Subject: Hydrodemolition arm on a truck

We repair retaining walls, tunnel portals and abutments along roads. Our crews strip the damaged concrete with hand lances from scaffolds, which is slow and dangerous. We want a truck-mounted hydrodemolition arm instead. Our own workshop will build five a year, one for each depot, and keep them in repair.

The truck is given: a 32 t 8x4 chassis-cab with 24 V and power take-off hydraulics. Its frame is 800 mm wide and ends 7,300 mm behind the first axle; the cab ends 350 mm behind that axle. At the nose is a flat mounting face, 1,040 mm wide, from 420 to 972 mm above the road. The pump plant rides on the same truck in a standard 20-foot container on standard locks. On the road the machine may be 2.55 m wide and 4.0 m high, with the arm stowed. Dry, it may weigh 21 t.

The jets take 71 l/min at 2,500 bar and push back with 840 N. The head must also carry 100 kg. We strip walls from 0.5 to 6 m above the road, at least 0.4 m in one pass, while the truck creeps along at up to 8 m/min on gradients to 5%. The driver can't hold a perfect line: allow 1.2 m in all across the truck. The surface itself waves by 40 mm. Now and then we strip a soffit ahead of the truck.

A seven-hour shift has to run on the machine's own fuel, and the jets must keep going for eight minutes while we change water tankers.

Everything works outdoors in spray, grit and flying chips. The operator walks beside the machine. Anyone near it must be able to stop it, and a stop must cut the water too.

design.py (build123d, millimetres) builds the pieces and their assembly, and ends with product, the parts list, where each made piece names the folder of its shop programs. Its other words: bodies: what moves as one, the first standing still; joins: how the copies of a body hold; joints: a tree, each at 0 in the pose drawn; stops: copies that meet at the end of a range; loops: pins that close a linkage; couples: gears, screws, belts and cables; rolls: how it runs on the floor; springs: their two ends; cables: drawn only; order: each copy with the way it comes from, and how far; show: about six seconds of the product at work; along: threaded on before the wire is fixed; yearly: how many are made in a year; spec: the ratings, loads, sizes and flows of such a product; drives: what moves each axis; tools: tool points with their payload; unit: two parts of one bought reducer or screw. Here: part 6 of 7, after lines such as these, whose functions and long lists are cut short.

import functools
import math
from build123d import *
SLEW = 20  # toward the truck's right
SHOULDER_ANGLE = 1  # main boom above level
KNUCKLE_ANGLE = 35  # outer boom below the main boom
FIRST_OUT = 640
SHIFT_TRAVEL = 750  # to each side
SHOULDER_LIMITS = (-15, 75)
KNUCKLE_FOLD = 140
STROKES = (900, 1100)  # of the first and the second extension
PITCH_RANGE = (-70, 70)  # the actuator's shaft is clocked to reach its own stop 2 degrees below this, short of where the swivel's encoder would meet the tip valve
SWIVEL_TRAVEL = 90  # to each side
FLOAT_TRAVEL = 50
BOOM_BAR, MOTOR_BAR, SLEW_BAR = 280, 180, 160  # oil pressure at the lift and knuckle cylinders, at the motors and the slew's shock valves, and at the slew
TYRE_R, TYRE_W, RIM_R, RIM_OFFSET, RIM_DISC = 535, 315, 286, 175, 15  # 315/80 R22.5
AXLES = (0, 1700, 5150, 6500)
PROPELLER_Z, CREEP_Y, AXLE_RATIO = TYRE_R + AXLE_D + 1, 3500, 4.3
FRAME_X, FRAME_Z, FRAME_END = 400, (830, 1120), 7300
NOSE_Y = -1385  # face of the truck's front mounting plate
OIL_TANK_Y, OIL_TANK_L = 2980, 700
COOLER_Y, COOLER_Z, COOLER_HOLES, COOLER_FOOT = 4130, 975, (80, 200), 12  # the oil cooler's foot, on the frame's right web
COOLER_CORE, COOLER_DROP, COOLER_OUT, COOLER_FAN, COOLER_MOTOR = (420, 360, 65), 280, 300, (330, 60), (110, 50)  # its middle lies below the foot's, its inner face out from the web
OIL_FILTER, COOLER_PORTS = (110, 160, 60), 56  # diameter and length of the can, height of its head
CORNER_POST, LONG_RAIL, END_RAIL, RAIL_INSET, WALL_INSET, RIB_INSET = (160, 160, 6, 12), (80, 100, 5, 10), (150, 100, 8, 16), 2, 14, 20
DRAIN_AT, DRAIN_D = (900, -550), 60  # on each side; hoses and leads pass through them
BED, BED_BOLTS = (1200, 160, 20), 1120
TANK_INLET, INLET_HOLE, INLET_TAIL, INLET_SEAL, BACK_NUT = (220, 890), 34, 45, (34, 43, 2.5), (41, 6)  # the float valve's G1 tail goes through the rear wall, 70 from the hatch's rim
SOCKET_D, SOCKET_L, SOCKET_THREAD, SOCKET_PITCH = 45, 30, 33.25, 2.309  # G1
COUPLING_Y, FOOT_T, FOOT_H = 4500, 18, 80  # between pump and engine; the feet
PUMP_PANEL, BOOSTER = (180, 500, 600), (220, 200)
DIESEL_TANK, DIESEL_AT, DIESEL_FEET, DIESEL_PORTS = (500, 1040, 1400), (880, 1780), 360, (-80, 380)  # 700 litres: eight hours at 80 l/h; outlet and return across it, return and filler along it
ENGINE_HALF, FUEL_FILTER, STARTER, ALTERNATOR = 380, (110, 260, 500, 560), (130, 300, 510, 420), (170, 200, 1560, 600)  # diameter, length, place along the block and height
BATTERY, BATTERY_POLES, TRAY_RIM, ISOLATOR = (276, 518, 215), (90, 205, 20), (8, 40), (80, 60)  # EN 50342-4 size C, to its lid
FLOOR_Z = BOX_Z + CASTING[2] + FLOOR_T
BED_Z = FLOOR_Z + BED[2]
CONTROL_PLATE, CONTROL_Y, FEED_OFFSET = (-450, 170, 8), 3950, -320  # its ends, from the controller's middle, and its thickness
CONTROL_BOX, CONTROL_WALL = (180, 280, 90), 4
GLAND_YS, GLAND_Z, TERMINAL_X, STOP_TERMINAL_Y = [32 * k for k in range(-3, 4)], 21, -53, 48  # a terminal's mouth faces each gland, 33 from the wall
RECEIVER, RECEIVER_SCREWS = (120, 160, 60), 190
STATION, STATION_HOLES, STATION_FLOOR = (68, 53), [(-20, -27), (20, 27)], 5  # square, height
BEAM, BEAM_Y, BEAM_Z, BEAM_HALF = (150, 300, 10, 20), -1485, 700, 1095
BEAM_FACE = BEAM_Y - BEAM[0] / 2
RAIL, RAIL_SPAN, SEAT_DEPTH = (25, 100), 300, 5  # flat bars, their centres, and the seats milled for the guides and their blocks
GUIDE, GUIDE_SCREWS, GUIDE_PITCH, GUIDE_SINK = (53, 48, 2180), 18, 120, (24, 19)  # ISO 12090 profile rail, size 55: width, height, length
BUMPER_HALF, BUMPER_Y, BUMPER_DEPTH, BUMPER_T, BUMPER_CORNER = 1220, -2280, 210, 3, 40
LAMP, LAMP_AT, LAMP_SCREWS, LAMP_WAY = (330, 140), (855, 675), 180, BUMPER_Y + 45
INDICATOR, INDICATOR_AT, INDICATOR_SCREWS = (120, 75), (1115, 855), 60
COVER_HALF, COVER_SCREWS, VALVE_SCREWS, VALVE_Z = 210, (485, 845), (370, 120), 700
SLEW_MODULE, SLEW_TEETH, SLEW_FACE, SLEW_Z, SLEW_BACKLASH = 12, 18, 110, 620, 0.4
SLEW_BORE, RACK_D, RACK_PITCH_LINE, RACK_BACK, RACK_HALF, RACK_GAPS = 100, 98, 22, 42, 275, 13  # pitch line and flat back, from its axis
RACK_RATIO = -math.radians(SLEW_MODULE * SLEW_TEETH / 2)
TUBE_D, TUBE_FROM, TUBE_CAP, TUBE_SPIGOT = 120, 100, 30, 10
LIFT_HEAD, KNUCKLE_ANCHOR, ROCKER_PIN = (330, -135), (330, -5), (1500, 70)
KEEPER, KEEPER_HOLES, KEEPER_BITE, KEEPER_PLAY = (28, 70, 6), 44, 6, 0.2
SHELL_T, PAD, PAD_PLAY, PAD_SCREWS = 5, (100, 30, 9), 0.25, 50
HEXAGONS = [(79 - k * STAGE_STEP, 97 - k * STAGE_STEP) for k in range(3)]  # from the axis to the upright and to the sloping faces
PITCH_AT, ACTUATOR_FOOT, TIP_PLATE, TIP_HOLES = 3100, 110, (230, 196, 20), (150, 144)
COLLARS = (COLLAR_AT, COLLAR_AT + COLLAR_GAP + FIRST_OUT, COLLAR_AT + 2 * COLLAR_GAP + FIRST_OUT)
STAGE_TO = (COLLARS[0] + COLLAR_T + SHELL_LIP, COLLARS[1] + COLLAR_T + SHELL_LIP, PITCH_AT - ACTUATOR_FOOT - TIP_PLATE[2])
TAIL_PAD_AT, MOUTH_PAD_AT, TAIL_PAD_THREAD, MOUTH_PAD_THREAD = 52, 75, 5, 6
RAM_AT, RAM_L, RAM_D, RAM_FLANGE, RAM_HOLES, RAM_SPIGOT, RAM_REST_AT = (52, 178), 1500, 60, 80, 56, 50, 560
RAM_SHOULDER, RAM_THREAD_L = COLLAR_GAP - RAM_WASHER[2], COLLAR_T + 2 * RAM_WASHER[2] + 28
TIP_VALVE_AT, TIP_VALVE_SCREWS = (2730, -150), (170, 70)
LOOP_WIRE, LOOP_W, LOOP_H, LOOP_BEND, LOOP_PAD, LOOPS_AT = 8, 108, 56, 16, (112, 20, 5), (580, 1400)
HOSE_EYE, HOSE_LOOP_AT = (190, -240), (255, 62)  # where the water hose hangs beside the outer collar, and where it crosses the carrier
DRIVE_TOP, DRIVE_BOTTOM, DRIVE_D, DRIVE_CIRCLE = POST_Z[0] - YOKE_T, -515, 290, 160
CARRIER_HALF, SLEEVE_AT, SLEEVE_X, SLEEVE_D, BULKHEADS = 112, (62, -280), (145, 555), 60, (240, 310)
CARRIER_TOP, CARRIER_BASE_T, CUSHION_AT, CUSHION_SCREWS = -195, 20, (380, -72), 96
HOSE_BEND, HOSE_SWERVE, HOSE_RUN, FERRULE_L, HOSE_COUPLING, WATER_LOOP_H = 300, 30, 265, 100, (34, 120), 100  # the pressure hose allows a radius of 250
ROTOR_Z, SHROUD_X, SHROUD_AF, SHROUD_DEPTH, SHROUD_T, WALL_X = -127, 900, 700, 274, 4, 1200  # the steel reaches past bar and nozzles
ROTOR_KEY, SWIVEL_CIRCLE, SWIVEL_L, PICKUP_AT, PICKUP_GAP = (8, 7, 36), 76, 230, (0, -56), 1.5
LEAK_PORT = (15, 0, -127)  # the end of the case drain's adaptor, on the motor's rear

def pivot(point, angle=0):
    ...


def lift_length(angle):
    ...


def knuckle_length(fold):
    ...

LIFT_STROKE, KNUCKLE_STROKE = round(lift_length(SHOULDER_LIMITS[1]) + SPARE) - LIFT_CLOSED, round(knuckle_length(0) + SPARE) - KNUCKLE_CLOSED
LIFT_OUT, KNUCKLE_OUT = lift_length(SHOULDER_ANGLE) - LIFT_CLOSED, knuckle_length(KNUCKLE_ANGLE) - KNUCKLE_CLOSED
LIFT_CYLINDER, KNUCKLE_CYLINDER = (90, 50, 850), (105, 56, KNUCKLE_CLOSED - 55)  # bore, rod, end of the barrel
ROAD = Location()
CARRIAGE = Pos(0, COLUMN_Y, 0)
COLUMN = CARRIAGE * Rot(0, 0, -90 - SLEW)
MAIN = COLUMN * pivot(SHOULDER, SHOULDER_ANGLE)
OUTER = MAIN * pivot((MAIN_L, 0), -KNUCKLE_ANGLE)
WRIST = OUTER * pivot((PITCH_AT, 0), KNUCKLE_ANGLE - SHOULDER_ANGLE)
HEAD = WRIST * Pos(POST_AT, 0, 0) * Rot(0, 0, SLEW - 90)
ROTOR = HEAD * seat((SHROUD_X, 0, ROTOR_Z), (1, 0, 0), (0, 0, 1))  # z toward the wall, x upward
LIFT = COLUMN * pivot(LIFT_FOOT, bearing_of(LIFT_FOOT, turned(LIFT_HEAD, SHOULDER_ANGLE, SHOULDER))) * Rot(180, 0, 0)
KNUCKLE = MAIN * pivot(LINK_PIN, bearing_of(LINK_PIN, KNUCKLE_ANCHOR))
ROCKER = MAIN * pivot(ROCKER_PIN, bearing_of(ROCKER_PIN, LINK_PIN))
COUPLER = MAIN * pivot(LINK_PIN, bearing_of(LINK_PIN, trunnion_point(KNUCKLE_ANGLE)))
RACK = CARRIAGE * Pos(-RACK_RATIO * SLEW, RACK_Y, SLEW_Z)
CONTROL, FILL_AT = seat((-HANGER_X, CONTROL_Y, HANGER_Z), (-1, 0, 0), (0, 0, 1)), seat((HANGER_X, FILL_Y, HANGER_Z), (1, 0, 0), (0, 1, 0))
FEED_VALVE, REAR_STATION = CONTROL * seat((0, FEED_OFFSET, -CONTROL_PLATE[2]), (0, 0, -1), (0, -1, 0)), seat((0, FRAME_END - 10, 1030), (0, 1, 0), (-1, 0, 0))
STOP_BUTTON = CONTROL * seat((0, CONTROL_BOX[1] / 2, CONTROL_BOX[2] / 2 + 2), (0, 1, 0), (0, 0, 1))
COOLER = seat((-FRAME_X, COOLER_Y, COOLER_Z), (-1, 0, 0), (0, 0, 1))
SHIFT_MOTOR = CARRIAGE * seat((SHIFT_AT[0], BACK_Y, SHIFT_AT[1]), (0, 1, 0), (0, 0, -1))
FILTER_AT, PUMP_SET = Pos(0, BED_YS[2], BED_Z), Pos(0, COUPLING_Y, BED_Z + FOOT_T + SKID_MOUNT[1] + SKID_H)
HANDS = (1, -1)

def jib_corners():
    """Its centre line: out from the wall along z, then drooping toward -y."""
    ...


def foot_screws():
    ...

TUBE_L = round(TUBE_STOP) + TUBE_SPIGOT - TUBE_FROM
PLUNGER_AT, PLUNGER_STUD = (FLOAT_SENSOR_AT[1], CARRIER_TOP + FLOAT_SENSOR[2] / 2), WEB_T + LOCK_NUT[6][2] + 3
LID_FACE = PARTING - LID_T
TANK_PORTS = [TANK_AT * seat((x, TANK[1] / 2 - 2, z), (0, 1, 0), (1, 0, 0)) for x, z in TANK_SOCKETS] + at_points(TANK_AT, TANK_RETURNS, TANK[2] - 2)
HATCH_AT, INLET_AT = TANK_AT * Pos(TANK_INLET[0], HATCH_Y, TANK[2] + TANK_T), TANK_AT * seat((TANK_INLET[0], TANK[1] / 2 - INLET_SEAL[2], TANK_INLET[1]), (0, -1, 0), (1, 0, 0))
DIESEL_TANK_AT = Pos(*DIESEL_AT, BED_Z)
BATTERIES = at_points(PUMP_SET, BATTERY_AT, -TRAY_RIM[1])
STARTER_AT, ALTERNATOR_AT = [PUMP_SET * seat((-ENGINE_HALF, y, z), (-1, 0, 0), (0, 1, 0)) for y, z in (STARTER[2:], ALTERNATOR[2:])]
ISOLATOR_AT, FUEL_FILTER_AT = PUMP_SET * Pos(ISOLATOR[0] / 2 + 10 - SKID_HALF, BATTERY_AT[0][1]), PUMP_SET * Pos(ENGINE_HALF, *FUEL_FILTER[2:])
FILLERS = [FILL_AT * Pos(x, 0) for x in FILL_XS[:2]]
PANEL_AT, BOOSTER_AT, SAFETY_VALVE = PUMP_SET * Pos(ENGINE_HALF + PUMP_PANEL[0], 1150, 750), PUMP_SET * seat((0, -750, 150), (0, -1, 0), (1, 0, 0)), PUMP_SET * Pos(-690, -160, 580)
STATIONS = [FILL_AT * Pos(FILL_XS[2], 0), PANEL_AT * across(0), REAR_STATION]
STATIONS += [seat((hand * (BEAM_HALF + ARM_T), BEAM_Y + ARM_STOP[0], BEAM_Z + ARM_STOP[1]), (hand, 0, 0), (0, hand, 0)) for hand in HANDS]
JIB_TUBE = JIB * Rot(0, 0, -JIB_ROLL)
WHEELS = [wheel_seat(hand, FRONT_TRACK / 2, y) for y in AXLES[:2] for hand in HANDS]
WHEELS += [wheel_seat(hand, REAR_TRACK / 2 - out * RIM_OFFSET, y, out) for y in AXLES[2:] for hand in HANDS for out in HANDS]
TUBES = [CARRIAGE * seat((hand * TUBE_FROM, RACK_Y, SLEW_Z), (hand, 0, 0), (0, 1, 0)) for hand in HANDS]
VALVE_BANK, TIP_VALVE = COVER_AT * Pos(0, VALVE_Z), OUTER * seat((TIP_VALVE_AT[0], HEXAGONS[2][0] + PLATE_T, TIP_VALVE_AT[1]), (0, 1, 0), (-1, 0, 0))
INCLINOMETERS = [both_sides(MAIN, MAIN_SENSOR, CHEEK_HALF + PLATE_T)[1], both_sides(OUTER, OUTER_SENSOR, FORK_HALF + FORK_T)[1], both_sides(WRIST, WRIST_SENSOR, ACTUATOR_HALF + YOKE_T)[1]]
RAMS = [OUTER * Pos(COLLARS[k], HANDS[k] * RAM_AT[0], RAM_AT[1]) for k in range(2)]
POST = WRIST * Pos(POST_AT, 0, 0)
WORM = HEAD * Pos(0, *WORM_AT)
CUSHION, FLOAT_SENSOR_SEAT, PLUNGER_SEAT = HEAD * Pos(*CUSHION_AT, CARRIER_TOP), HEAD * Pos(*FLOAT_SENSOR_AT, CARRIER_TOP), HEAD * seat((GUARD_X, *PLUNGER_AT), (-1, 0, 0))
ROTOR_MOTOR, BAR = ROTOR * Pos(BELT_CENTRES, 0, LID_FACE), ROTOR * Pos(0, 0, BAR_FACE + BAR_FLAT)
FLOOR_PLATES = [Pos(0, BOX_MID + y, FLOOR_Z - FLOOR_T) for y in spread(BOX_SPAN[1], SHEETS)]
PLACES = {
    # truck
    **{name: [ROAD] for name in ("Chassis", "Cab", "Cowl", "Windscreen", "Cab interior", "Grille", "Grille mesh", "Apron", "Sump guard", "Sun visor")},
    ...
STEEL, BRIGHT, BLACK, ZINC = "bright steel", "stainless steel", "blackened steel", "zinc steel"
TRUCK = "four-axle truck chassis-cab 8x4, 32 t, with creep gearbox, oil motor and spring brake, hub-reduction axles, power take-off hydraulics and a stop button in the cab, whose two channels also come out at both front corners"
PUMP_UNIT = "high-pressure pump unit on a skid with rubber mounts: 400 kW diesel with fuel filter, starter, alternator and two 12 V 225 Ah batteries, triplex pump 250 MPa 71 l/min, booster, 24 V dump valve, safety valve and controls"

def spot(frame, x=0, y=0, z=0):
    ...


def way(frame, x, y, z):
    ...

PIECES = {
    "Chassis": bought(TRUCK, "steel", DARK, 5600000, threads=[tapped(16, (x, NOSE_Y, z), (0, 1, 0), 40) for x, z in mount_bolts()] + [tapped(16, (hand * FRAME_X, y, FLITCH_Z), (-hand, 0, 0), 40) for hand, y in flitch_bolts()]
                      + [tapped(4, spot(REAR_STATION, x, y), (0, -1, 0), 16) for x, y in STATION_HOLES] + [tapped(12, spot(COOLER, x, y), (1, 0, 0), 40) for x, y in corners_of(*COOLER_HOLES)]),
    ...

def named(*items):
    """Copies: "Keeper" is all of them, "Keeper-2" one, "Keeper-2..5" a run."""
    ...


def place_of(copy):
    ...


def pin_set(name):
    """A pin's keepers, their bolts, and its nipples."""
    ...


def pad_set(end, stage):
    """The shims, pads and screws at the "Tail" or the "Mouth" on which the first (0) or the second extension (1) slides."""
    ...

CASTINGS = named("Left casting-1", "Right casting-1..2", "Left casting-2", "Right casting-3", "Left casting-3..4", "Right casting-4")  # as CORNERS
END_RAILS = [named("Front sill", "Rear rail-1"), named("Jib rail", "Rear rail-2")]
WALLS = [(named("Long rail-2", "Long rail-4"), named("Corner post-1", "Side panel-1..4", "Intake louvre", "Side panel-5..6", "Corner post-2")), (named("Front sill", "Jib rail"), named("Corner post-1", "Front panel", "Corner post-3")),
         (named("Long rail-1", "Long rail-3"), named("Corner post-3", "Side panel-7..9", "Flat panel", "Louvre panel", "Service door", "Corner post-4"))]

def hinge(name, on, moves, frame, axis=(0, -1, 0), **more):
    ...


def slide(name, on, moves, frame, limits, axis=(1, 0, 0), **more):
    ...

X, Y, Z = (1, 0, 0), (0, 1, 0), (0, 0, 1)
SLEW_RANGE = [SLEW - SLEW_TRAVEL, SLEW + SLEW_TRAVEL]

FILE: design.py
JOINTS = [
    *[hinge(f"front wheel {k + 1}", "truck", f"front wheel {k + 1}", Pos(WHEELS[k].position), X) for k in range(4)],
    hinge("feed", "truck", "third axle", Pos(0, AXLES[2], TYRE_R), X),
    hinge("fourth axle", "truck", "fourth axle", Pos(0, AXLES[3], TYRE_R), X),
    hinge("propeller shaft", "truck", "propeller shaft", Pos(0, CREEP_Y, PROPELLER_Z), Y),
    slide("side shift", "truck", "carriage", Pos(0, BEAM_FACE - RAIL[0] - GUIDE[1] / 2, BEAM_Z), (-SHIFT_TRAVEL, SHIFT_TRAVEL)),
    hinge("shift pinion", "carriage", "shift pinion", SHIFT_MOTOR, Z),
    slide("stop button", "truck", "stop head", STOP_BUTTON, (0, 5), (0, 0, -1)),
    *[slide(f"stop station {k + 1}", "truck", f"station head {k + 1}", head, (0, 5), (0, 0, -1)) for k, head in enumerate(PLACES["Station head"])],
    hinge("slew", "carriage", "column", CARRIAGE * Pos(0, 0, SLEW_Z), Z, range=SLEW_RANGE),
    slide("slew rack", "carriage", "slew rack", RACK, sorted(RACK_RATIO * a for a in SLEW_RANGE)),
    hinge("shoulder", "column", "main boom", MAIN, range=[a - SHOULDER_ANGLE for a in SHOULDER_LIMITS]),
    hinge("lift swing", "column", "lift barrel", LIFT),
    slide("lift stroke", "lift barrel", "lift rod", LIFT, (-LIFT_OUT, LIFT_STROKE - LIFT_OUT)),
    # The last 20 degrees of the fold need the shoulder raised: with it level, the outer boom meets bumper and carriage
    hinge("knuckle", "main boom", "outer boom", OUTER, range=[KNUCKLE_ANGLE - KNUCKLE_FOLD, KNUCKLE_ANGLE]),
    hinge("rocker", "main boom", "rocker", ROCKER),
    hinge("coupler", "rocker", "coupler", COUPLER),
    hinge("knuckle swing", "main boom", "knuckle rod", MAIN * pivot(KNUCKLE_ANCHOR)),
    slide("knuckle stroke", "knuckle rod", "knuckle barrel", KNUCKLE, (-KNUCKLE_OUT, KNUCKLE_STROKE - KNUCKLE_OUT), (-1, 0, 0)),
    slide("first extension", "outer boom", "first extension", OUTER * Pos(COLLARS[0], 0, 0), (-FIRST_OUT, STROKES[0] - FIRST_OUT)),
    slide("second extension", "first extension", "second extension", OUTER * Pos(COLLARS[1], 0, 0), (0, STROKES[1])),
    hinge("pitch", "second extension", "wrist", WRIST, range=list(PITCH_RANGE)),
    hinge("swivel", "wrist", "carrier", POST * Pos(0, 0, DRIVE_TOP), Z, range=[90 - SLEW - SWIVEL_TRAVEL, 90 - SLEW + SWIVEL_TRAVEL]),
    hinge("worm", "carrier", "worm", WORM, X),
    slide("float", "carrier", "head", HEAD * Pos(SLEEVE_X[1], 0, SLEEVE_AT[1]), (0, FLOAT_TRAVEL), (-1, 0, 0)),
    # The rotor runs one way only, clockwise as seen from the wall, so that the water swivel's drag tightens the right-hand thread on the shaft's tail.
    hinge("rotor", "head", "rotor", ROTOR, (0, 0, -1)),
    hinge("rotor motor", "head", "rotor motor", ROTOR_MOTOR, (0, 0, -1)),
]


def push(bore, bar):
    return math.pi * bore**2 / 4 * bar / 10


def least_torque(bore, length, angles):
    """N m of a boom cylinder where its lever is shortest."""
    return round(push(bore, BOOM_BAR) * min(abs(length(a + 0.1) - length(a - 0.1)) for a in angles) / math.radians(0.2) / 1000, -2)


SHOULDER_TORQUE, KNUCKLE_TORQUE = least_torque(LIFT_CYLINDER[0], lift_length, SHOULDER_LIMITS), least_torque(KNUCKLE_CYLINDER[0], knuckle_length, (0, KNUCKLE_FOLD))
# The slew's cylinder is made here: a piston with its seal at each end of the rack, in two opposed tubes. Its seals, shoe and journals take 6 to 12%.
SLEW_TORQUE = push(SLEW_BORE, SLEW_BAR) * SLEW_MODULE * SLEW_TEETH / 2000

DRIVES = [
    {"joint": "feed", "by": ["Creep drive-1", "Propeller shaft-1"], "rated": 12000, "peak": 18000, "speed": 18, "brake": True},
    {"joint": "side shift", "by": ["Shift motor-1", "Shift motor shaft-1"], "rated": 21000, "peak": 22500, "speed": 100, "brake": True},
    {"joint": "slew", "by": ["Slew tube-1", "Slew piston-1"], "rated": round(0.88 * SLEW_TORQUE, -2), "peak": round(0.94 * SLEW_TORQUE, -2), "speed": 10, "brake": True},
    {"joint": "shoulder", "by": ["Lift barrel-1", "Lift rod-1"], "rated": 0.95 * SHOULDER_TORQUE, "peak": SHOULDER_TORQUE, "speed": 8, "brake": True},
    {"joint": "knuckle", "by": ["Knuckle rod-1", "Knuckle barrel-1"], "rated": 0.95 * KNUCKLE_TORQUE, "peak": KNUCKLE_TORQUE, "speed": 10, "brake": True},
    {"joint": "first extension", "by": ["First barrel-1", "First rod-1"], "rated": 20000, "peak": 22500, "speed": 100, "brake": True},
    {"joint": "second extension", "by": ["Second barrel-1", "Second rod-1"], "rated": 20000, "peak": 22500, "speed": 100, "brake": True},
    {"joint": "pitch", "by": ["Pitch actuator-1", "Pitch shaft-1"], "rated": 4600, "peak": 5000, "speed": 15, "brake": True},
    {"joint": "swivel", "by": ["Swivel motor-1", "Swivel worm-1"], "rated": 2800, "peak": 3200, "speed": 15, "brake": True},
    {"joint": "rotor", "by": ["Rotor motor-1", "Rotor motor shaft-1"], "rated": 32, "peak": 44, "speed": 4650},
]


# ---------------------------------------------------------------- order of assembly


def first(*items):
    return [{"put": named(*items)}]


def put(frame, toward, travel, *items):
    """One step for each item; a name with @ is a group that was built aside."""
    return [{"put": [item] if item[0] == "@" else named(item), "from": way(frame, *toward), "travel": travel} for item in items]


def together(frame, toward, travel, *items):
    return [{"put": named(*items), "from": way(frame, *toward), "travel": travel}]


def fit(*items, toward=Z, travel=70):
    """Each copy comes along its own axis; those that come the same way share a step."""
    steps = []
    for item in items:
        ways = {}
        for copy in named(item):
            ways.setdefault(tuple(round(v, 5) + 0 for v in way(place_of(copy), *toward)), []).append(copy)
        steps += [{"put": group, "from": list(direction), "travel": travel} for direction, group in ways.items()]
    return steps


def routed(frame, moves, *items):
    return [{"put": list(items) if items[0][0] == "@" else named(*items), "path": [way(frame, *move) for move in moves]}]


def group(name, *steps):
    return [{"group": name, "steps": [step for some in steps for step in some]}]


def parts_of(unit):
    return [name for name, piece in PIECES.items() if piece.get("bought") == unit]


def pinned(name):
    keepers, bolts, nipples = pin_set(name)
    return fit(name, travel=300) + [step for keeper in named(keepers) for step in routed(place_of(keeper), [(2 * KEEPER_BITE, 0, 0), (0, 0, 100)], keeper)] + fit(bolts, nipples)


def pads_in(stage):
    shims, pads, bolts = pad_set("Mouth", stage)
    return [step for pad in named(pads, shims) for step in routed(place_of(pad), [(MOUTH_PAD_AT + PAD[0] / 2 + 1, 0, 0), (0, 0, 400)], pad)] + fit(bolts, travel=25)


def station_on(k):
    return together(STATIONS[k - 1], Z, 200, f"Stop station-{k}", f"Station head-{k}") + fit(f"Station screw-{2 * k - 1}..{2 * k}", travel=200)


NX, NY, NZ = (-1, 0, 0), (0, -1, 0), (0, 0, -1)
ORDER = [
    *first(*parts_of(TRUCK)),
    *routed(COOLER, [(0, 0, 50), (1000, 0, 0)], "Oil cooler"), *fit("Cooler bolt"),
    *group("subframe", first("Bolster-1"), put(ROAD, NZ, 200, "Runner"), put(ROAD, Y, 200, "Side rail"), put(ROAD, Z, 200, "Bolster-2"), fit("Flitch plate", "Lock collar"),
           put(ROAD, NZ, 200, "Runner cap"), put(ROAD, Z, 150, "Rail rib"), fit("Control plate", "Fill plate", toward=NZ)),
    *put(ROAD, Z, 3000, "@subframe"), *fit("Flitch bolt"),
    *group("jib", first("Jib plate"), fit("Hose jib", "Jib sleeve")),
    *group("tank", first("Tank shell"), put(ROAD, NY, 50, "Tank front"), put(ROAD, Y, 50, "Tank rear"), put(ROAD, Z, 50, "Tank lid"), put(ROAD, NZ, 50, "Tank foot"), fit("Tank socket", "Level switch"),
           *[routed(ROAD, [(0, -125, 0), (0, 0, 400)], item) for item in ("Inlet seal", "Float valve")], fit("Back nut", "Tank hatch", "Hatch screw")),
    *group("pump unit", first(*parts_of(PUMP_UNIT)), station_on(2)),
    *group("container", first("Long rail-1"), put(ROAD, NX, 100, "Bearer-1..7", "Long rail-2"), together(ROAD, NZ, 150, *CASTINGS[:4]), together(ROAD, Z, 150, *END_RAILS[0]), put(ROAD, Z, 50, *named("Floor plate"), "Bed plate", "Corner post"),
           *[together(ROAD, Z, 2400, *wall[1:-1][k::2]) for rails, wall in WALLS for k in (0, 1)], together(ROAD, Z, 150, *CASTINGS[4:]), together(ROAD, Z, 150, "Long rail-3..4", *END_RAILS[1]),
           put(ROAD, Z, 150, "Bearer-8..10", *named("Roof sheet")), fit("Louvre frame", "Louvre slat", "Floor grommet"), fit("Hose sleeve", travel=170),
           [{"put": [lock], "turn": {"at": spot(place_of(lock)), "axis": list(Z), "angle": 90}, "from": list(NZ), "travel": 100} for lock in named("Twist lock")],
           put(ROAD, Y, 6200, "@tank"), fit("Tank bolt"), routed(ROAD, [(0, 0, 40), (0, 1600, 0), (-400, 0, 0), (0, 4200, 0)], "Diesel tank"), routed(ROAD, [(0, 0, 1600), (-400, 0, 0), (0, 6000, 0)], "Diesel tank bolt"),
           put(ROAD, Y, 4300, "Water filter", "@pump unit"), fit("Bed bolt"), put(ROAD, Y, 150, "Rear panel"), fit("Rear bolt")),
    *put(ROAD, Z, 2200, "@container"),
    *[step for nut in named("Twist lock nut") for step in routed(ROAD, [(0, 0, -45), (math.copysign(200, place_of(nut).position.X), 0, 0)], nut)],
    *put(ROAD, NY, 300, "@jib"), *fit("Jib bolt"),
    *group("beam", first("Beam"), put(ROAD, X, 50, "Beam end-1"), put(ROAD, NX, 50, "Beam end-2"), put(ROAD, NY, 50, "Rail", "Rack seat"), put(ROAD, Y, 50, "Mounting plate"),
           fit("Shift guide", "Shift guide screw", "Shift rack", "Rack screw")),
    *put(ROAD, NY, 400, "@beam"), *fit("Mounting bolt"),
    *group("slew tube 1", first("Slew tube-1"), fit("Tube flange-1", travel=300), fit("Tube cap-1", "Port adaptor-1")),
    *group("slew tube 2", first("Slew tube-2"), fit("Tube flange-2", travel=300), fit("Tube cap-2", "Port adaptor-2")),
    *group("slew rack", first("Slew rack"), fit("Slew piston"), [{"put": named("Piston seal"), "in_place": "opened"}]),
    *group("shift drive", first("Shift motor", "Shift motor shaft", "Shift encoder"), fit("Shift pinion", "Pinion washer-1", "Pinion screw-1")),
    *group("carriage", first("Carriage back"), put(ROAD, NY, 100, "Carriage side"), put(ROAD, Z, 100, "Upper deck"), put(ROAD, NZ, 100, "Lower deck"), put(ROAD, Z, 150, "Upper boss"), put(ROAD, NZ, 100, "Lower boss"),
           put(ROAD, Y, 100, "Slide block"), fit("Slide screw", "Grease nipple-15..16"), put(ROAD, Z, 530, "Lower bush", "Upper bush", "Slew seal"), put(ROAD, NZ, 50, "Lower seal"),
           put(ROAD, X, 600, "@slew rack", "@slew tube 1"), put(ROAD, NX, 400, "@slew tube 2"), routed(ROAD, [(0, 0, 90), (0, -450, 0)], "Rack shoe"), fit("Tube screw", "Shoe screw")),
    *put(ROAD, X, 1700, "@carriage"), *put(ROAD, NY, 300, "@shift drive"), *fit("Shift motor screw"),
    *group("column", first("Column side-2"), put(COLUMN, Y, 150, "Shoulder hub", "Column side-1"), put(COLUMN, NX, 200, "Column rear"), put(COLUMN, X, 400, "Column front"), put(COLUMN, NZ, 100, "Column foot"),
           fit("Small boss-1..2", "Hose loop-1..2", "Big bush-1..2")),
    *put(ROAD, Z, 700, "Slew shaft", "@column"), *put(ROAD, NZ, 60, "Retainer"), *fit("Retainer bolt", "Mesh greaser"), *put(ROAD, NZ, 30, "Sensor magnet"),
    *[step for screw, (x, y) in zip(named("Foot screw"), foot_screws()) for step in routed(COLUMN, [(0, 0, 75), (math.copysign(200, x), 0, 0), (0, 0, 300)], screw)],
    *group("slew sensor", first("Sensor bracket"), fit("Slew sensor", "Slew sensor screw")),
    *put(ROAD, NZ, 100, "@slew sensor"), *fit("Bracket screw"),
    *put(ROAD, NY, 100, "Carriage cover"), *fit("Cover bolt", "Valve bank", "Valve screw-1..4"),
    *fit("Control box", "Sealing washer", "Control box screw", "Cable gland", "Control board", "Board screw"), *together(STOP_BUTTON, Z, 60, "Stop button", "Stop head"),
    *routed(CONTROL, [(0, -12, 0), (0, 0, 100)], "Stop contacts"), *fit("Control lid", "Lid screw", "Feed valve", "Valve screw-9..12", "Radio receiver", "Receiver screw", "Fill coupling", "Diesel coupling"),
    *station_on(1), *station_on(3),
    *group("bumper", first("Bumper face"), put(ROAD, Y, 300, "Bumper tube", "Bumper arm"), put(ROAD, NY, 50, "Bumper lip"), put(ROAD, Z, 50, "Bumper cap", "Cap handle"),
           fit("Headlamp", toward=NZ, travel=120), fit("Headlamp screw", "Indicator", "Indicator screw", "Number plate", "Number screw", "Number nut")),
    *put(ROAD, NY, 1000, "@bumper"), *fit("Arm bolt"), *station_on(4), *station_on(5),
    *together(COLUMN, X, 300, "Lift barrel", "Lift rod"), *pinned("Lift foot pin"),
    *group("main boom", first("Main cheek-2"), put(MAIN, Y, 200, "Knuckle hub", "Rocker hub", "Main cheek-1"), put(MAIN, NZ, 300, "Main belly"), put(MAIN, Z, 200, "Main back"),
           fit("Small boss-3..4", "Big boss-1..2", "Big boss-5..6", "Hose loop-3..4", "Big bush-3..4", "Small bush-1..2", "Inclinometer-1", "Inclinometer screw-1..2")),
    *put(ROAD, Z, 500, "@main boom"), *pinned("Shoulder pin"), *pinned("Lift head pin"),
    *routed(MAIN, [(130, 0, -20), (0, 0, -400)], "Knuckle barrel", "Knuckle rod"), *pinned("Anchor pin"),
    *group("outer boom", first("Outer shell-2"), put(OUTER, Z, 150, "Outer shell-1", "Ram rest", "Boom band-1"), put(OUTER, NZ, 150, "Boom band-2"), put(OUTER, X, 60, "Outer collar"), put(OUTER, NZ, 60, "Hose hanger"), put(OUTER, Y, 50, "Fork plate-1"), put(OUTER, NY, 50, "Fork plate-2"),
           fit("Big boss-3..4", "Trunnion", "Trunnion ring", "Loop pad", "Hose loop-5..6", "Hose grommet-2", "Inclinometer-2", "Inclinometer screw-3..4")),
    *put(OUTER, X, 400, "@outer boom"), *pinned("Knuckle pin"),
    *[step for k in (1, 2) for step in group(f"link {k}", first(f"Link-{k}"), fit(f"Rocker boss-{k}", f"Link bush-{k}"))],
    *[step for k in (1, 2) for step in group(f"link {k + 2}", first(f"Coupler-{k}"), fit(f"Coupler boss-{k}", f"Coupler bush-{k}", f"Grease nipple-{k + 16}"))],
    *put(MAIN, Y, 80, "@link 1", "@link 3"), *put(MAIN, NY, 80, "@link 2", "@link 4"), *pinned("Rocker pin"), *pinned("Link pin"), *fit("End washer-1..2", "Trunnion bolt"),
    *group("first extension", first("First shell-2"), put(OUTER, Z, 150, "First shell-1"), put(OUTER, X, 60, "First collar"), fit(*pad_set("Tail", 0))),
    *put(OUTER, X, 950, "@first extension"), *pads_in(0),
    *group("second extension", first("Second shell-2"), put(OUTER, Z, 150, "Second shell-1"), put(OUTER, X, 520, "Second collar", "Tip plate"), put(OUTER, Y, 50, "Valve hanger"), fit(*pad_set("Tail", 1))),
    *put(OUTER, X, 1650, "@second extension"), *pads_in(1),
    *put(OUTER, Z, 100, "Ram washer-1", "Ram washer-3"), *routed(OUTER, [(-RAM_SHOULDER - RAM_THREAD_L - 10, 0, 0), (0, 0, 400)], "Second barrel", "Second rod", "Second transducer"),
    *routed(OUTER, [(-FIRST_OUT - RAM_SHOULDER - RAM_THREAD_L - 10, 0, 0), (0, 0, 400)], "First barrel", "First rod", "First transducer"),
    *[step for k, hand in enumerate(HANDS) for item in (f"Ram screw-{4 * k + 1}..{4 * k + 4}", f"Ram washer-{2 * k + 2}", f"Ram nut-{k + 1}") for step in routed(OUTER, [(50, 0, 0), (0, hand * 300, 0)], item)],
    *fit("Tip valve", "Valve screw-5..8"), *together(OUTER, X, 100, "Pitch actuator", "Pitch shaft"), *fit("Actuator bolt", travel=55),
    *group("yoke", first("Wrist post"), put(WRIST, NZ, 50, "Post flange"), put(WRIST, Z, 50, "Yoke bridge", "Hose horn"), put(WRIST, Y, 50, "Yoke side-1"), put(WRIST, NY, 50, "Yoke side-2")),
    *put(WRIST, X, 400, "@yoke"), *fit("Yoke washer", "Yoke bolt", "Inclinometer-3", "Inclinometer screw-5..6"),
    *group("carrier", first("Bulkhead-1"), put(HEAD, X, 260, "Guide sleeve", "Bulkhead-2"), put(HEAD, Y, 50, "Carrier cheek-1"), put(HEAD, NY, 50, "Carrier cheek-2"), put(HEAD, Z, 50, "Carrier top", "Water loop"), put(HEAD, NZ, 50, "Carrier base"),
           put(HEAD, NX, 80, "Small bush-3..4", "Rod wiper-1..2"), put(HEAD, X, 80, "Small bush-5..6", "Rod wiper-3..4"), fit("Grease nipple-19..20", "Cushion valve", "Cushion screw"),
           put(HEAD, X, 540, "Draw rod", "Anchor nut-1"), fit("Anchor nut-2", travel=380), put(HEAD, X, 520, "Setting nut-1..2", "Setting nut-3..4"),
           together(HEAD, NX, 400, "Swivel housing", "Swivel wheel", "Swivel worm", "Swivel motor", "Swivel encoder"), fit("Carrier bolt")),
    *routed(HEAD, [(0, 0, -30), (600, 0, 0)], "@carrier"), *fit("Post bolt", travel=40),
    *group("guard", first("Guard"), fit("Guard bridge", "Hose grommet-1", "Lead grommet"), put(HEAD, NX, 50, "Guide rod"), fit("Bridge bolt"), put(HEAD, NX, 500, "Float spring")),
    # The guard slides on with its springs slack, and the draw nut pulls it home.
    *put(HEAD, X, 500, "@guard"), *put(HEAD, X, 300, "Float buffer", "End washer-3", "Draw nut"),
    *routed(HEAD, [(-PLUNGER_STUD - 2, 0, 0), (0, 0, 350)], "Float sensor", "Float plunger"), *fit("Float sensor screw", "Plunger nut", travel=300),
    *group("rotor motor", first("Rotor motor", "Rotor motor shaft"), fit("Motor bush", "Motor pulley", "Pinion washer-2", "Pinion screw-2")),
    *group("spindle", first("Rotor shaft"), together(ROTOR, NZ, 140, "Bearing inner ring-1", "Bearing outer ring-1"), put(ROTOR, NZ, 120, "Rotor spacer-1"), fit("Rotor key"),
           put(ROTOR, NZ, 120, "Rotor pulley", "Pulse wheel", "Rotor spacer-2"), together(ROTOR, NZ, 80, "Bearing inner ring-2", "Bearing outer ring-2"), [{"put": named("Rotor circlip"), "in_place": "opened"}]),
    *group("belt case", first("Belt case"), put(ROTOR, Z, 30, "Rotor seal"), put(ROTOR, NZ, 40, "Case dowel")),
    # The drive is built on the lid: both pulleys stand open while the belt is laid on and tightened, and the case goes over it last.
    *group("rotor drive", first("Belt lid"), put(ROTOR, NZ, 80, "@rotor motor"), put(ROTOR, Z, 100, "@spindle"), put(ROTOR, Z, 280, "Belt"), fit("Motor washer", "Rotor motor bolt"),
           put(ROTOR, Z, 280, "@belt case"), fit("Case screw"), together(ROTOR, NZ, 60, "Water swivel", "Water swivel shaft"), fit("Water swivel screw", "Rotor pickup")),
    *group("nozzle bar", first("Nozzle bar"), fit("Nozzle", "Bar plug")),
    *group("head", first("Shroud back"), put(ROTOR, Z, 50, "Shroud wall-1", "Shroud wall-2", "Wall skid"), fit("Skirt", "Skirt strip", toward=X, travel=160), fit("Skirt bolt", "Skirt nut", travel=32),
           put(ROTOR, NZ, 260, "@rotor drive"), fit("Case bolt")),
    *put(HEAD, X, 320, "@head"), *fit("Guard bolt"), *fit("Guard nut", travel=320), *put(ROTOR, Z, 300, "Rotor slinger", "Locking bush", "Bar hub", "@nozzle bar"), *fit("Bar cap", "Bar cap bolt"),
]

# ---------------------------------------------------------------- hoses and cables
#
# Oil: the truck's power take-off, 60 l/min at 280 bar, feeds the feed valve under the container and the valve bank on the carriage; the feed valve's unloading valve spills it all unless its coil is fed.
#   The feed valve's two sections drive the creep motor, and lift its spring brake. The valve bank's seven sections drive, each by a pair of hoses, the side shift (180 bar), the slew (160 bar),
#   the lift and knuckle cylinders (280 bar) and both extension cylinders (115 bar out, 180 bar in), and feed the tip valve (250 bar, DN10), which returns straight to the bank's tank gallery (DN12).
#   The tip valve's three sections drive the pitch actuator (250 bar), the swivel motor and, through the cushion valve, the rotor motor (140 bar, DN10). Its 19.4 l/min lose 4 bar in the return hoses;
#   its case drains to the oil tank by a line of its own (DN6), which leaves 4 bar at most on the shaft seal. The hoses on the booms are the compact kind, for half the usual bend radius.
#   The returns of the feed valve and the valve bank meet in the oil tank's manifold, and reach the tank through the filter and the cooler.
# Water: fill coupling, float valve, tank, booster (5 bar), filters, pump, dump valve, jib, swivel, rotor shaft, nozzle bar. The dump valve is open to the tank unless its coil is fed;
#   the safety valve opens to the tank at 2750 bar, its burst disc at 3000. The pump's panel dumps the water and stops the engine on low level, low inlet pressure or 2650 bar.
# Diesel: coupling, the container's own tank, cock, feed (DN12), filter, engine, and its return (DN10).
# The engine's 24 V: two batteries in series, earthed to its block, feed the starter through the isolator (95 mm2). The alternator (25 mm2) and the panel's supply, with a 20 A fuse in its lead,
#   hang on the starter's terminal; the panel's harness carries start, run and earth.
# 24 V (28 V while charging) from a 20 A fuse in the truck's battery box to J1 of the control board (2.5 mm2), fused there with 15 A. Each rail has a fuse of its own, below the relays' 8 A:
#   arm rail, F3 7.5 A, through the force-guided relays K1 and K2 in series (J2, 6 A, 1.5 mm2): the valve bank (4 A) and the tip valve (2 A).
#   truck rail, F4 5 A, through the force-guided relays K3 and K4 in series (1 mm2): the feed valve (J3, 2 A), and the pump's panel (J5) with the engine's run relay (0.1 A) and the dump valve's coil (1 A, driven by Q1).
#   sensor rail, F5 2 A, on a core of its own in the arm's cable (J2, 0.5 A): it alone feeds the 6 mm leads (0.34 mm2).
#   steady 24 V, F2 1 A: the radio receiver (J4, 0.3 A), the stop chain with its four coils (0.12 A) and the controller's converter, 9 to 72 V in, 3.3 V, 0.1 A.
#   CAN bus: radio receiver (J4), feed valve (J3), and from J2 the valve bank, the side shift's encoder, the slew sensor, the inclinometers of main boom, outer boom and wrist, both extensions' transducers,
#   the swivel's encoder, the float's sensor and the tip valve, whose input reads the rotor's pickup. All are absolute; the truck's own wheel sensors give the feed's speed (J1).
#   The controller keeps the float near its middle with the slew and the side shift; at either end it dumps the water and halts the feed.
#   Stop chain, two channels through every button: on the controller (J6); on the road side, at the pump and at the rear (J8); in the cab, at both ends of the bumper and on the operator's radio transmitter (J9).
#   One channel feeds the coils of K1 and K3, the other those of K2 and K4. When either opens, the oil is unloaded, all spools centre, the creep drive's brake closes,
#   the water is dumped and the pump's engine stops. The controller lets the relays in again only on a reset, and after all four have shown that they dropped.
# The oil cooler's fan (8 A, 1.5 mm2) has a 15 A fuse of its own in the truck's battery box, and is switched by the cooler's thermostat.
# The bumper's lamps hang on the truck's lighting circuit, 24 V, 3 A a side.

OIL, GREY_HOSE, WATER_HOSE, LEAD, RED_LEAD, ROPE = "#2b2c2e rubber", "#8d8f93 rubber", "#b4b6b9 rubber", "#1d1d1f plastic", "#a8261e plastic", "#5f9fd0 plastic"
PORT_ROWS = (32, 64)


def via(body, frame, *points):
    return [(body, Vector(spot(frame, *point))) for point in points]


def along(body, frame, heading, *points):
    return [(*station, way(frame, *heading)) for station in via(body, frame, *points)]


def port(body, frame, point, out, straight=30):
    """Where a line leaves a fitting, and the end of its straight ferrule."""
    return via(body, frame, point, Vector(point) + Vector(out) * straight)


def line(d, finish, start, *runs):
    """From one port, through the runs, into the last one; a station without a heading of its own takes the mean of its legs."""
    stations = start + [station for run in runs[:-1] for station in run] + runs[-1][::-1]
    legs = [(b[1] - a[1]).normalized() for a, b in zip(stations, stations[1:])]
    headings = [legs[0], legs[0], *[(a + b).normalized() for a, b in zip(legs[1:-2], legs[2:-1])], legs[-1], legs[-1]]
    return {"d": d, "finish": finish, "through": [[body, [round(v, 1) for v in at], [round(v, 3) for v in (own[0] if own else heading)]] for (body, at, *own), heading in zip(stations, headings, strict=True)]}


def sheath(d, finish, core, first, last):
    """A sleeve or coupling between two stations of a line."""
    return {"d": d, "finish": finish, "through": core["through"][first : last + 1]}


def section(k, row):
    """A work port of the valve bank, and the bend above it."""
    return port("carriage", VALVE_BANK, ((k - 3) * 36, VALVE_SCREWS[1] / 2 + 22, PORT_ROWS[row]), Y)


def tip_section(k, row):
    return port("second extension", TIP_VALVE, ((k - 1) * 36, TIP_VALVE_SCREWS[1] / 2 + 22, PORT_ROWS[row]), Y)


def terminal(k):
    """From a terminal of the board, out through its gland."""
    return port("truck", CONTROL, (TERMINAL_X, GLAND_YS[k], GLAND_Z), NX, CONTROL_BOX[0] / 2 + TERMINAL_X + 28)


def under_plate(k):
    """From a gland, inward under the controller's plate."""
    return via("truck", CONTROL, (-175, GLAND_YS[k], -40))


def feed_section(k, row):
    return port("truck", FEED_VALVE, ((k - 0.5) * 36, TIP_VALVE_SCREWS[1] / 2 + 22, PORT_ROWS[row]), Y)


def through_floor(k, hand, dx=0):
    """Up through a drain of the k-th floor plate."""
    return via("truck", FLOOR_PLATES[k], *[(hand * DRAIN_AT[0] + dx, DRAIN_AT[1], z) for z in (-60, 40)])


def tank_port(k):
    return port("truck", TANK_PORTS[k], (0, 0, SOCKET_L), Z)


def station_entry(k, dx=0):
    return port("truck", STATIONS[k], (dx, -STATION[0] / 2, 13.5), NY, 12)


def panel_gland(k):
    return port("truck", PANEL_AT, (-PUMP_PANEL[0] / 2, -PUMP_PANEL[1] / 2, 250 - 30 * k), NY)


def bank_plug(k):
    return port("carriage", VALVE_BANK, ((k - 3) * 36, -VALVE_SCREWS[1] / 2 - 55, 50), NY, 20)


def tip_plug(k):
    return port("second extension", TIP_VALVE, ((k - 1) * 36, -TIP_VALVE_SCREWS[1] / 2 - 55, 50), NY, 20)


def over_beam(x, y):
    """From the carriage, round the loop that rolls on the beam, through the truck's nose and along its frame."""
    return via("carriage", ROAD, (-250, y, 1110), (-480, y, 1110)) + via("truck", ROAD, (-590, y, 1000), (-480, y, 890), (-400, y, 880), (x - 150, y, 885), (x - 40, y + 35, 890), (x, NOSE_Y + 10, 895), (x, NOSE_Y + 100, 870),
                                                                       (x - 30, -1195, 760), (x - 150, -1120, 590), (x - 420, -950, 520), (x - 600, -650, 620), (x - 620, -200, 720), (x - 620, 400, 720))


def up_column(y, h):
    """A lane of the bundle: round the column, and through the loops on its back and on the main boom."""
    return (via("carriage", CARRIAGE, (-190 - y, -255 - h, 930 - y), (-330 - y, -110 - h, 1010 - y), (-310 - y, 90, 1080 + h))
            + via("column", COLUMN, (-205 - h, y - 130, 1210), (-135 - h, y, 1420), (-129 - h, y, 1508), (-165 - h, y, 1950), (-153 - h, y, 2209), (-210 - h, y, 2480))
            + via("main boom", MAIN, (-60, y, 185 + h), (170, y, 126 + h), (262, y, 121 + h)))


def along_main(y, h):
    return via("main boom", MAIN, (780, y, 140 + h), (1293, y, 146 + h))


def over_knuckle(y, h):
    return via("main boom", MAIN, (1500, y - 50, 185 + h), (1660, y - 170, 235 + 3 * h)) + via("outer boom", OUTER, (-40, y - 200, 295 + 3 * h), (130, y - 180, 345 + 3 * h))


def down_outer(z, sag):
    """The bight and the fold that the extensions draw on: together they give 2,300, and the strokes take 1,360."""
    y, fold = HEXAGONS[0][0] + 32, ((1740, 70, X), (2230, 70, X), (2305, -5, NZ), (2230, -80, NX), (1725, -80, NX), (1650, -155, NZ), (1725, -230, X))
    return (via("outer boom", OUTER, (490, y + 15, 50 + z), (LOOPS_AT[0], y, z), (665 + z, y + 20, z - 90), (770 + z, y + 25, -400), (880 + z, y + 25 + z, -sag), (1010 + z, y + 25 + z, 40 - sag), (1060 + z, y + 25 + z, -350),
                (1170, y + 20, z - 60), (1320, y, z), (LOOPS_AT[1], y, z), (1540, y + 12, z + 15))
            + [station for x, h, heading in fold for station in along("first extension", OUTER, heading, (x, y + 45 + z, h))] + via("first extension", OUTER, (2110, y + 45 + z, -200), (2290, y + 45 + z, -150)))


def to_tip(y, h, z, sag):
    """A line's way from the carriage to the second extension: its lane on column and main boom, and its level on the outer boom."""
    return (up_column(y, h) + along_main(y, h) + over_knuckle(y, h)
            + via("outer boom", OUTER, (215, z - 250, 265), (270, z - 270, 110), (375, z - 255, 120), (395 + z, -165, 285), (385 + z, -20, 335), (420 + z, 120, 200)) + down_outer(z, sag))


def to_head(a, b):
    """The sleeved bundle that hangs from the tip valve."""
    return (via("second extension", OUTER, (2560 - a, 150 + b, -80), (2570 - a, 120 + b, -250 - a), (2730 - a, 95 + b, -465 - a), (2960 - a, 90 + b, -710 - a))
            + via("carrier", HEAD, (-580, -150 + b, -610 + a), (-435, 170 + b, -640 + a), (-162, 220 + b, -520 + a), (70, 205 + b, -325 + a)))


def lane_hoses(row):
    """The same hose of each pair."""
    k, h = 2 * row - 1, 16 * row - 8
    return [
        line(14, OIL, section(6, row), via("carriage", CARRIAGE, (200, -220 - 32 * row, 930), (272 + 16 * row, -125, 940), (250, 15 + 30 * row, 925)), port("carriage", SHIFT_MOTOR, (-70, 0, -175 + 30 * row), NX)),
        line(14, OIL, section(5, row), via("carriage", CARRIAGE, (72 + k * 90, -265, 900), (k * 350, -215, 840), (k * 645, -40, 690), (k * 665, 85, 630)), port("carriage", TUBES[1 - row], (0, 0, TUBE_L + TUBE_CAP + 22), Z, 20)),
        # the lift cylinder's pair stands out in a bight, which keeps a radius of five diameters through the whole slew
        line(14, OIL, section(4, row), via("carriage", CARRIAGE, (30 + 2 * h, -290 - 22 * row, 965), (2 * h - 80, -470, 1030)), via("lift barrel", LIFT, (30, -2 * h, 335)),
             along("lift barrel", LIFT, NZ, (135, -2 * h, 210)), port("lift barrel", LIFT, (135, -2 * h, LIFT_CYLINDER[0] / 2 + 47.5), Z)),
        line(14, OIL, section(3, row), up_column(-32, h), along_main(-32, h), via("main boom", MAIN, (1400, -60, 165 + h), (1460 + h, -165, 60), (1400 + h, -215, -130)), via("knuckle barrel", KNUCKLE, (180 - 2 * h, -175, 60)),
             port("knuckle barrel", KNUCKLE, (135 - 2 * h, -30, 75), NY)),
        line(14, GREY_HOSE, section(2, row), up_column(-16, h), along_main(-16, h), over_knuckle(-16, h)[:3], via("outer boom", OUTER, (110 + 2 * h, -130, 290)), port("outer boom", RAMS[0], (95 + 2 * h - RAM_L, -22, 45), NY)),
        line(14, OIL, section(1, row), up_column(0, h), along_main(0, h), over_knuckle(0, h), via("outer boom", OUTER, (265 + 2 * h, -190, 290), (290 + 2 * h, -190, 130), (370 + h, -180, -120), (560, -180, 2 * h - 250)),
             via("first extension", OUTER, (760 - h, -190, -70), (890 - 2 * h, -190, 170)), port("first extension", RAMS[1], (95 - 2 * h - RAM_L, -22, 45), NY)),
        line(12, OIL, tip_section(0, row), via("second extension", OUTER, (2850, 110 + 2 * h, 60), (2960, 60 + 2 * h, 180), (3045, 2 * h + 8, 195)), port("second extension", OUTER, (PITCH_AT - 25, 2 * h, 115), Z)),
        line(12, OIL, tip_section(1, row), via("second extension", OUTER, (2810, 110 + 2 * h, 90), (2980, 40 + 2 * h, 260)), via("wrist", WRIST, (150, h, 205), (240, h, 185), (345, 20 + h, 110)),
             via("carrier", HEAD, (-50, 170 + h, -60), (2 * h - 200, 150, -250)), port("carrier", WORM, (2 * h - 235, 0, 62), Z)),
        line(17, GREY_HOSE, tip_section(2, row), via("second extension", OUTER, (2628, 135 + 2 * h, 5)), to_head(10 * k, 12), via("carrier", HEAD, (200, 190, 10 * k - 205), (CUSHION_AT[0] - 30 + 2 * h, 110, CARRIER_TOP + 27)),
             port("carrier", CUSHION, (2 * h, 34, 27), Y)),
        line(17, OIL, port("carrier", CUSHION, (34, 2 * h, 95), X, 20), via("carrier", HEAD, (515, 2 * h - 62, -35)), via("head", HEAD, (600, 2 * h - 25, 160), (680, 2 * h - 8, 170)), port("head", ROTOR_MOTOR, (45, -2 * h, -85), X)),
        line(22, OIL, port("carriage", VALVE_BANK, (VALVE_SCREWS[0] / 2 - 15, 3 * h, 50), X), via("carriage", CARRIAGE, (330 + h, -180, 760 + 3 * h), (380 + 2 * h, 20, 900), (290 + 2 * h, 260, 1050), (60, 405 + 2 * h, 1100)),
             over_beam(30 - 2 * h, BEAM_Y - 10 + 2 * h), via("truck", ROAD, (-600 - 2 * h, 2100, 720)), port("truck", ROAD, (-620 - 4 * h, 2630, 720), NY)),
        line(22, OIL, port("truck", ROAD, (3 * h - 960, 3090, 1080), Z, 10), along("truck", ROAD, Y, (3 * h - 960, 3190 - 2 * h, 1190 - 2 * h)), port("truck", FEED_VALVE, (TIP_VALVE_SCREWS[0] / 2 - 15, 2 * h, 48), X)),
        line(22, OIL, feed_section(0, row), via("truck", ROAD, (-960, 3660 + 2 * h, 900 + 2 * h), (-500, CREEP_Y + 170 + 4 * h, 775)), port("truck", ROAD, (-195, CREEP_Y + 170 + 4 * h, PROPELLER_Z + 150), NX)),
    ]


def lamp_leads(hand):
    run = via("truck", ROAD, (hand * 1030, -1392, 680), (hand * 1135, -1430, 640), (hand * 1135, -1700, 490), (hand * 1130, -2000, 500))
    start = port("truck", ROAD, (hand * 900, -1344, 700), NY)
    return [line(7, LEAD, start, run, via("truck", ROAD, (hand * 1165, -2190, 640)), port("truck", ROAD, (hand * (LAMP_AT[0] + LAMP[0] / 2 + 5), LAMP_WAY, LAMP_AT[1]), (hand, 0, 0), 90)),
            line(5, LEAD, start, run, via("truck", ROAD, (hand * 1130, -2150, 760)), port("truck", ROAD, (hand * INDICATOR_AT[0], BUMPER_Y, INDICATOR_AT[1]), Y))]


def sensor_plug(k, x):
    return port(("main boom", "outer boom", "wrist")[k], INCLINOMETERS[k], (x, 0, 24), Z, 5)


def tip_inlet(z):
    """From the tip valve's end face back to the fold."""
    return port("second extension", TIP_VALVE, (TIP_VALVE_SCREWS[0] / 2 - 15, z, 48), X) + via("second extension", OUTER, (2545, 118, z - 128), (2440, 150 + z, z - 100))


def along_beds(k):
    """On the floor, past the ends of the bed plates, and up to the engine."""
    x = BED[0] / 2 + 20 + 25 * k
    return along("truck", ROAD, Y, (x, 2880, FLOOR_Z + 11), (x, 4500, FLOOR_Z + 11)) + via("truck", ROAD, (x - 40, 4700, 1800), (x - 130, 4750, 2220))


def fuel_port(k):
    return port("truck", FUEL_FILTER_AT, (45 + 45 * k, -FUEL_FILTER[0] / 2, 0), NY)


def cooler_hose(hand):
    """From the oil tank's rear wall to the filter's head."""
    z, front = COOLER_OUT + (COOLER_CORE[2] + hand * COOLER_PORTS) / 2, -COOLER_CORE[1] / 2 - OIL_FILTER[0] - 10
    return line(28, OIL, port("truck", COOLER, (-COOLER_DROP, OIL_TANK_Y + OIL_TANK_L / 2 - COOLER_Y, z), Y), via("truck", COOLER, (-COOLER_DROP - 40, -550, z)), port("truck", COOLER, (-COOLER_DROP, front, z), NY))


def battery_pole(k, hand):
    x, y, height = BATTERY_POLES
    return port("truck", BATTERIES[k], (x, hand * y, BATTERY[2] + height), Z)


def machine_terminal(frame, size):
    return port("truck", frame, (0, 0, size[0] + 30), Z, 20)


def through_jib():
    """The pressure hose takes the tube's bends at its own, wider radius."""
    corners = [Vector(0, 0, -END_RAIL[0] - 100), *jib_corners()[1:]]
    legs = [(b - a).normalized() for a, b in zip(corners, corners[1:])]
    reach = [0, *[HOSE_BEND * math.tan(math.radians(a.get_angle(b) / 2)) for a, b in zip(legs, legs[1:])], 0]
    return [station for k, leg in enumerate(legs) for station in along("truck", JIB_TUBE, leg, corners[k] + leg * reach[k], corners[k + 1] - leg * reach[k + 1])]


def behind_swivel():
    """From the coupling, round the wrist post in two wide bends, to the ferrule. All this floats with the head, and the bight gives the length."""
    place, stations = SWIVEL_INLET * Pos(FERRULE_L, 0), []
    for run, turn in ((0, -HOSE_SWERVE), (HOSE_RUN, 0), (0, HOSE_SWERVE), (HOSE_COUPLING[1], 0), (HOSE_COUPLING[1], 0)):
        place = place * Rot(0, 0, turn / 2) * Pos(run + 2 * HOSE_BEND * math.sin(math.radians(abs(turn) / 2)), 0) * Rot(0, 0, turn / 2)
        stations = along("head", place, NX, (0, 0, 0)) + stations
    return stations


DUMP_VALVE, DIESEL_TOP = PUMP_SET * Pos(-690, -380, 0), FOOT_T + DIESEL_TANK[2] + SOCKET_L

SWIVEL_INLET, ROPE_AT = HEAD * Pos(SHROUD_X + LID_FACE - SWIVEL_L, 0, ROTOR_Z) * Rot(0, 0, 180), (-555, -710, -445)
# The pressure hose slides in the jib, and a bight of 2,500 hangs ready in the container.
PRESSURE_HOSE = line(18, WATER_HOSE, port("truck", DUMP_VALVE, (0, 0, 800), Z, 300), via("truck", ROAD, (-800, 3700, 3500), (-930, 2700, 3600), (-950, 2250, 3000), (-950, 2200, 2180), (-950, 1850, 1945), (-950, 1500, 2180), (-970, 1500, 3500)),
                     through_jib(), via("truck", ROAD, (-1165, -1305, 3065), (-1070, -1440, 2860), (-930, -1680, 2500), (-690, -2000, 2060), (-490, -2350, 1590), (-420, -2850, 1070)),
                     via("outer boom", ROAD, (-510, -3300, 900), (-630, -3800, 1020), (-720, -4200, 1290)), via("outer boom", OUTER, (COLLARS[0], *HOSE_EYE), (1770, 210, -165)),
                     via("second extension", OUTER, (2050, 210, -225), (2340, 210, -375)),
                     via("carrier", HEAD, ROPE_AT, (-690, -300, -670), (-690, 135, -365)), behind_swivel(), port("head", SWIVEL_INLET, (0, 0, 0), X, FERRULE_L))
CABLES = [
    *lane_hoses(0), *lane_hoses(1), *lamp_leads(1), *lamp_leads(-1),
    line(10, OIL, feed_section(1, 0), via("truck", ROAD, (-960, 3700, 830), (-500, CREEP_Y + 300, 775)), port("truck", ROAD, (-210, CREEP_Y + 300, PROPELLER_Z + 150), NX)),  # brake
    # the tip valve's feed, and its return to the bank's tank gallery
    line(17, GREY_HOSE, section(0, 1), to_tip(17, -10, -16, 625), tip_inlet(-16)),
    line(20, GREY_HOSE, port("carriage", VALVE_BANK, (-148, VALVE_SCREWS[1] / 2, PORT_ROWS[1]), Y), to_tip(18, 10, 16, 715), tip_inlet(16)),
    # the rotor motor's leak line, which passes no valve on its way to the oil tank
    line(12, OIL, port("truck", ROAD, (-720, 2630, 880), NY), via("truck", ROAD, (-690, 2100, 740)), over_beam(-45, BEAM_Y + 22)[::-1],
         via("carriage", CARRIAGE, (60, 445, 1115), (340, 290, 1060), (430, 20, 890), (370, -215, 720), (150, -290, 690), (-150, -290, 730)), to_tip(35, -9, -32, 590),
         via("second extension", OUTER, (2440, 125, -115)), to_head(-6, -9)[1:], via("carrier", HEAD, (260, 190, -200), (420, 130, -70)), port("head", ROTOR_MOTOR, LEAK_PORT, NZ, 60)),
    sheath(52, OIL, line(52, OIL, to_head(0, 3)[1:-2], to_head(0, 3)[:-3:-1]), 0, 2),  # the bundle's sleeve
    # to the oil cooler and back, and its fan's lead
    *[cooler_hose(hand) for hand in HANDS],
    line(8, LEAD, port("truck", ROAD, (-460, 1400, 1070), Y), via("truck", ROAD, (-460, 1900, 1100), (-460, 2500, 1130), (-460, 3400, 1130), (-460, 3860, 980), (-470, 3980, 740)),
         port("truck", COOLER, (-COOLER_DROP, 0, COOLER_OUT - COOLER_FAN[1] - COOLER_MOTOR[1]), NZ)),
    # diesel: filler, feed and return
    line(33, OIL, port("truck", FILLERS[1], (0, 0, -20), NZ), via("truck", ROAD, (920, 2300, 1220), (780, 1900, 1320), (855, 1125, 1250)), through_floor(0, 1), via("truck", DIESEL_TANK_AT, (10, -720, 800), (0, -680, 1480), (0, -530, 1620)),
         port("truck", DIESEL_TANK_AT, (0, -DIESEL_PORTS[1], DIESEL_TOP), Z)),
    line(20, OIL, port("truck", DIESEL_TANK_AT, (DIESEL_PORTS[0], DIESEL_TANK[1] / 2 + SOCKET_L, FOOT_H), Y), via("truck", ROAD, (740, 2530, BED_Z + 30)), along_beds(1), fuel_port(1)),
    line(16, OIL, port("truck", DIESEL_TANK_AT, (*DIESEL_PORTS, DIESEL_TOP), Z), via("truck", DIESEL_TANK_AT, (-80, 480, 1560), (-90, 580, 1440), (-170, 600, 300)), via("truck", ROAD, (670, 2600, BED_Z + 30)), along_beds(0), fuel_port(0)),
    # the engine's own 24 V: earth strap, link between the batteries, isolator, starter, alternator, the panel's supply, and its harness to the engine
    line(16, LEAD, battery_pole(1, 1), via("truck", BATTERIES[1], (125, 240, 365)), port("truck", PUMP_SET, (-ENGINE_HALF, 1300, 360), NX)),
    line(16, LEAD, battery_pole(0, 1), via("truck", BATTERIES[1], (BATTERY_POLES[0], -360, 360)), battery_pole(1, -1)),
    line(16, RED_LEAD, battery_pole(0, -1), via("truck", ISOLATOR_AT, (-45, -230, 285), (30, -220, 200)), port("truck", ISOLATOR_AT, (0, -ISOLATOR[0] / 2, 30), NY)),
    line(16, RED_LEAD, port("truck", ISOLATOR_AT, (0, ISOLATOR[0] / 2, 30), Y), via("truck", ISOLATOR_AT, (-10, 155, 130), (-90, 145, 240), (-195, 170, 345)), machine_terminal(STARTER_AT, STARTER)),
    line(9, RED_LEAD, machine_terminal(ALTERNATOR_AT, ALTERNATOR), via("truck", PUMP_SET, (-660, 1450, 580), (-640, 620, 450)), machine_terminal(STARTER_AT, STARTER)),
    line(7, RED_LEAD, machine_terminal(STARTER_AT, STARTER), via("truck", PUMP_SET, (-600, 430, 520), (-350, 240, 860), (350, 240, 860), (470, 600, 820)), panel_gland(6)),
    line(12, LEAD, panel_gland(8), via("truck", PUMP_SET, (460, 790, 745)), port("truck", PUMP_SET, (ENGINE_HALF, 740, 730), X, 15)),
    # water: fill, overflow, suction, filters, dump valve, safety valve
    line(33, OIL, port("truck", FILLERS[0], (0, 0, -20), NZ), via("truck", ROAD, (960, 2485, 1260)), through_floor(1, 1), via("truck", ROAD, (800, 2680, 2150), (420, 2880, 2420)), port("truck", INLET_AT, (0, 0, -INLET_TAIL), NZ)),
    line(33, OIL, via("truck", FLOOR_PLATES[1], (-DRAIN_AT[0], DRAIN_AT[1], -12), (-DRAIN_AT[0], DRAIN_AT[1], 40)), via("truck", ROAD, (-820, 2650, 2080), (-560, 2870, 2330)), tank_port(1)),
    line(42, OIL, tank_port(0), via("truck", FILTER_AT, (0, 0, 170)), port("truck", BOOSTER_AT, (0, 0, BOOSTER[1]), Z)),
    line(33, OIL, port("truck", BOOSTER_AT, (BOOSTER[0] / 2 + 30, 0, BOOSTER[1] - 70), X), via("truck", FILTER_AT, (330, 450, 540)), port("truck", FILTER_AT, (200, 110, 760), Y)),
    line(33, OIL, port("truck", FILTER_AT, (-200, 110, 160), Y), via("truck", FILTER_AT, (-440, 440, 420)), port("truck", PUMP_SET, (-690, -700, 450), NY)),
    line(33, OIL, port("truck", DUMP_VALVE, (0, -55, 720), NY), via("truck", ROAD, (-480, 3250, 2760), (-200, 2500, 2830)), tank_port(3)),
    line(33, OIL, port("truck", SAFETY_VALVE, (0, 0, 220), Z), via("truck", ROAD, (-640, 4080, 2870), (-550, 3250, 2900), (-370, 2500, 2840)), tank_port(4)),
    PRESSURE_HOSE,
    # its coupling beside the wrist post, its whip checks at the pump and at the head, and the rope that ties it to the boom's tip
    sheath(HOSE_COUPLING[0], BRIGHT, PRESSURE_HOSE, -7, -6),
    line(6, ZINC, port("truck", DUMP_VALVE, (55, 0, 760), X, 10), via("truck", DUMP_VALVE, (95, 0, 900)), port("truck", DUMP_VALVE, (0, 0, 1080), X, 10)),
    line(6, ZINC, port("carrier", PLACES["Water loop"][0], (0, 0, WATER_LOOP_H + LOOP_WIRE / 2), Z, 5), via("carrier", HEAD, (300, 60, -45), (420, 20, -55)), port("head", SWIVEL_INLET, (FERRULE_L, 0, 0), Z, 10)),
    line(8, ROPE, port("second extension", OUTER, (STAGE_TO[2] + TIP_PLATE[2] / 2, 40, -TIP_PLATE[1] / 2), NZ, 10), via("second extension", OUTER, (2880, 110, -370)), port("carrier", HEAD, ROPE_AT, X, 10)),
    # supply, feed valve and radio receiver
    line(9, LEAD, terminal(0), under_plate(0), via("truck", ROAD, (-800, 3750, 1100), (-560, 3400, 1150), (-520, 2500, 1150), (-520, 1900, 1100)), port("truck", ROAD, (-560, 1400, 1070), Y)),
    line(8, LEAD, terminal(2), under_plate(2), via("truck", ROAD, (-1060, 3860, 1150), (-1080, 3740, 1350)), port("truck", FEED_VALVE, (-18, -TIP_VALVE_SCREWS[1] / 2 - 55, 50), NY, 20)),
    line(8, LEAD, terminal(3), via("truck", CONTROL, (-170, -60, 50), (-160, FEED_OFFSET + 120, 50)), port("truck", CONTROL, (-RECEIVER[0] / 2, FEED_OFFSET + 50, 30), NX)),
    # stop chain; the bumper's two buttons hang on the cab's circuit
    *[line(7, LEAD, port("truck", ROAD, (hand * 900, -1344, 730), NY), via("truck", ROAD, (hand * 1030, -1392, 715), (hand * 1135, -1430, 700), (hand * 1135, -1560, 725)), station_entry(k)) for k, hand in ((3, 1), (4, -1))],
    line(6, LEAD, port("truck", CONTROL, (0, STOP_TERMINAL_Y, GLAND_Z), Y, 1), port("truck", STOP_BUTTON, (0, 0, -CONTROL_WALL - 43), NZ, 1)),
    line(7, LEAD, terminal(5), under_plate(5), via("truck", ROAD, (-850, 3950, 1250), (-400, 3800, 1330), (400, 3300, 1330), (950, 2720, 1150), (1120, 2615, 1100)), station_entry(0, -4)),
    line(7, LEAD, station_entry(0, 4), via("truck", ROAD, (1120, 2630, 1100), (1060, 2800, 1200), (920, 5100, 1340)), through_floor(3, 1, 12), via("truck", ROAD, (640, 5600, 2200)), station_entry(1, -4)),
    line(7, LEAD, station_entry(2), via("truck", ROAD, (0, FRAME_END + 45, 945), (60, FRAME_END + 70, 1060), (150, FRAME_END - 80, 1180), (250, 6450, 1220), (260, 6100, 1330), (800, 5480, 1350)),
         through_floor(3, 1, -12), via("truck", ROAD, (630, 5620, 2200)), station_entry(1, 4)),
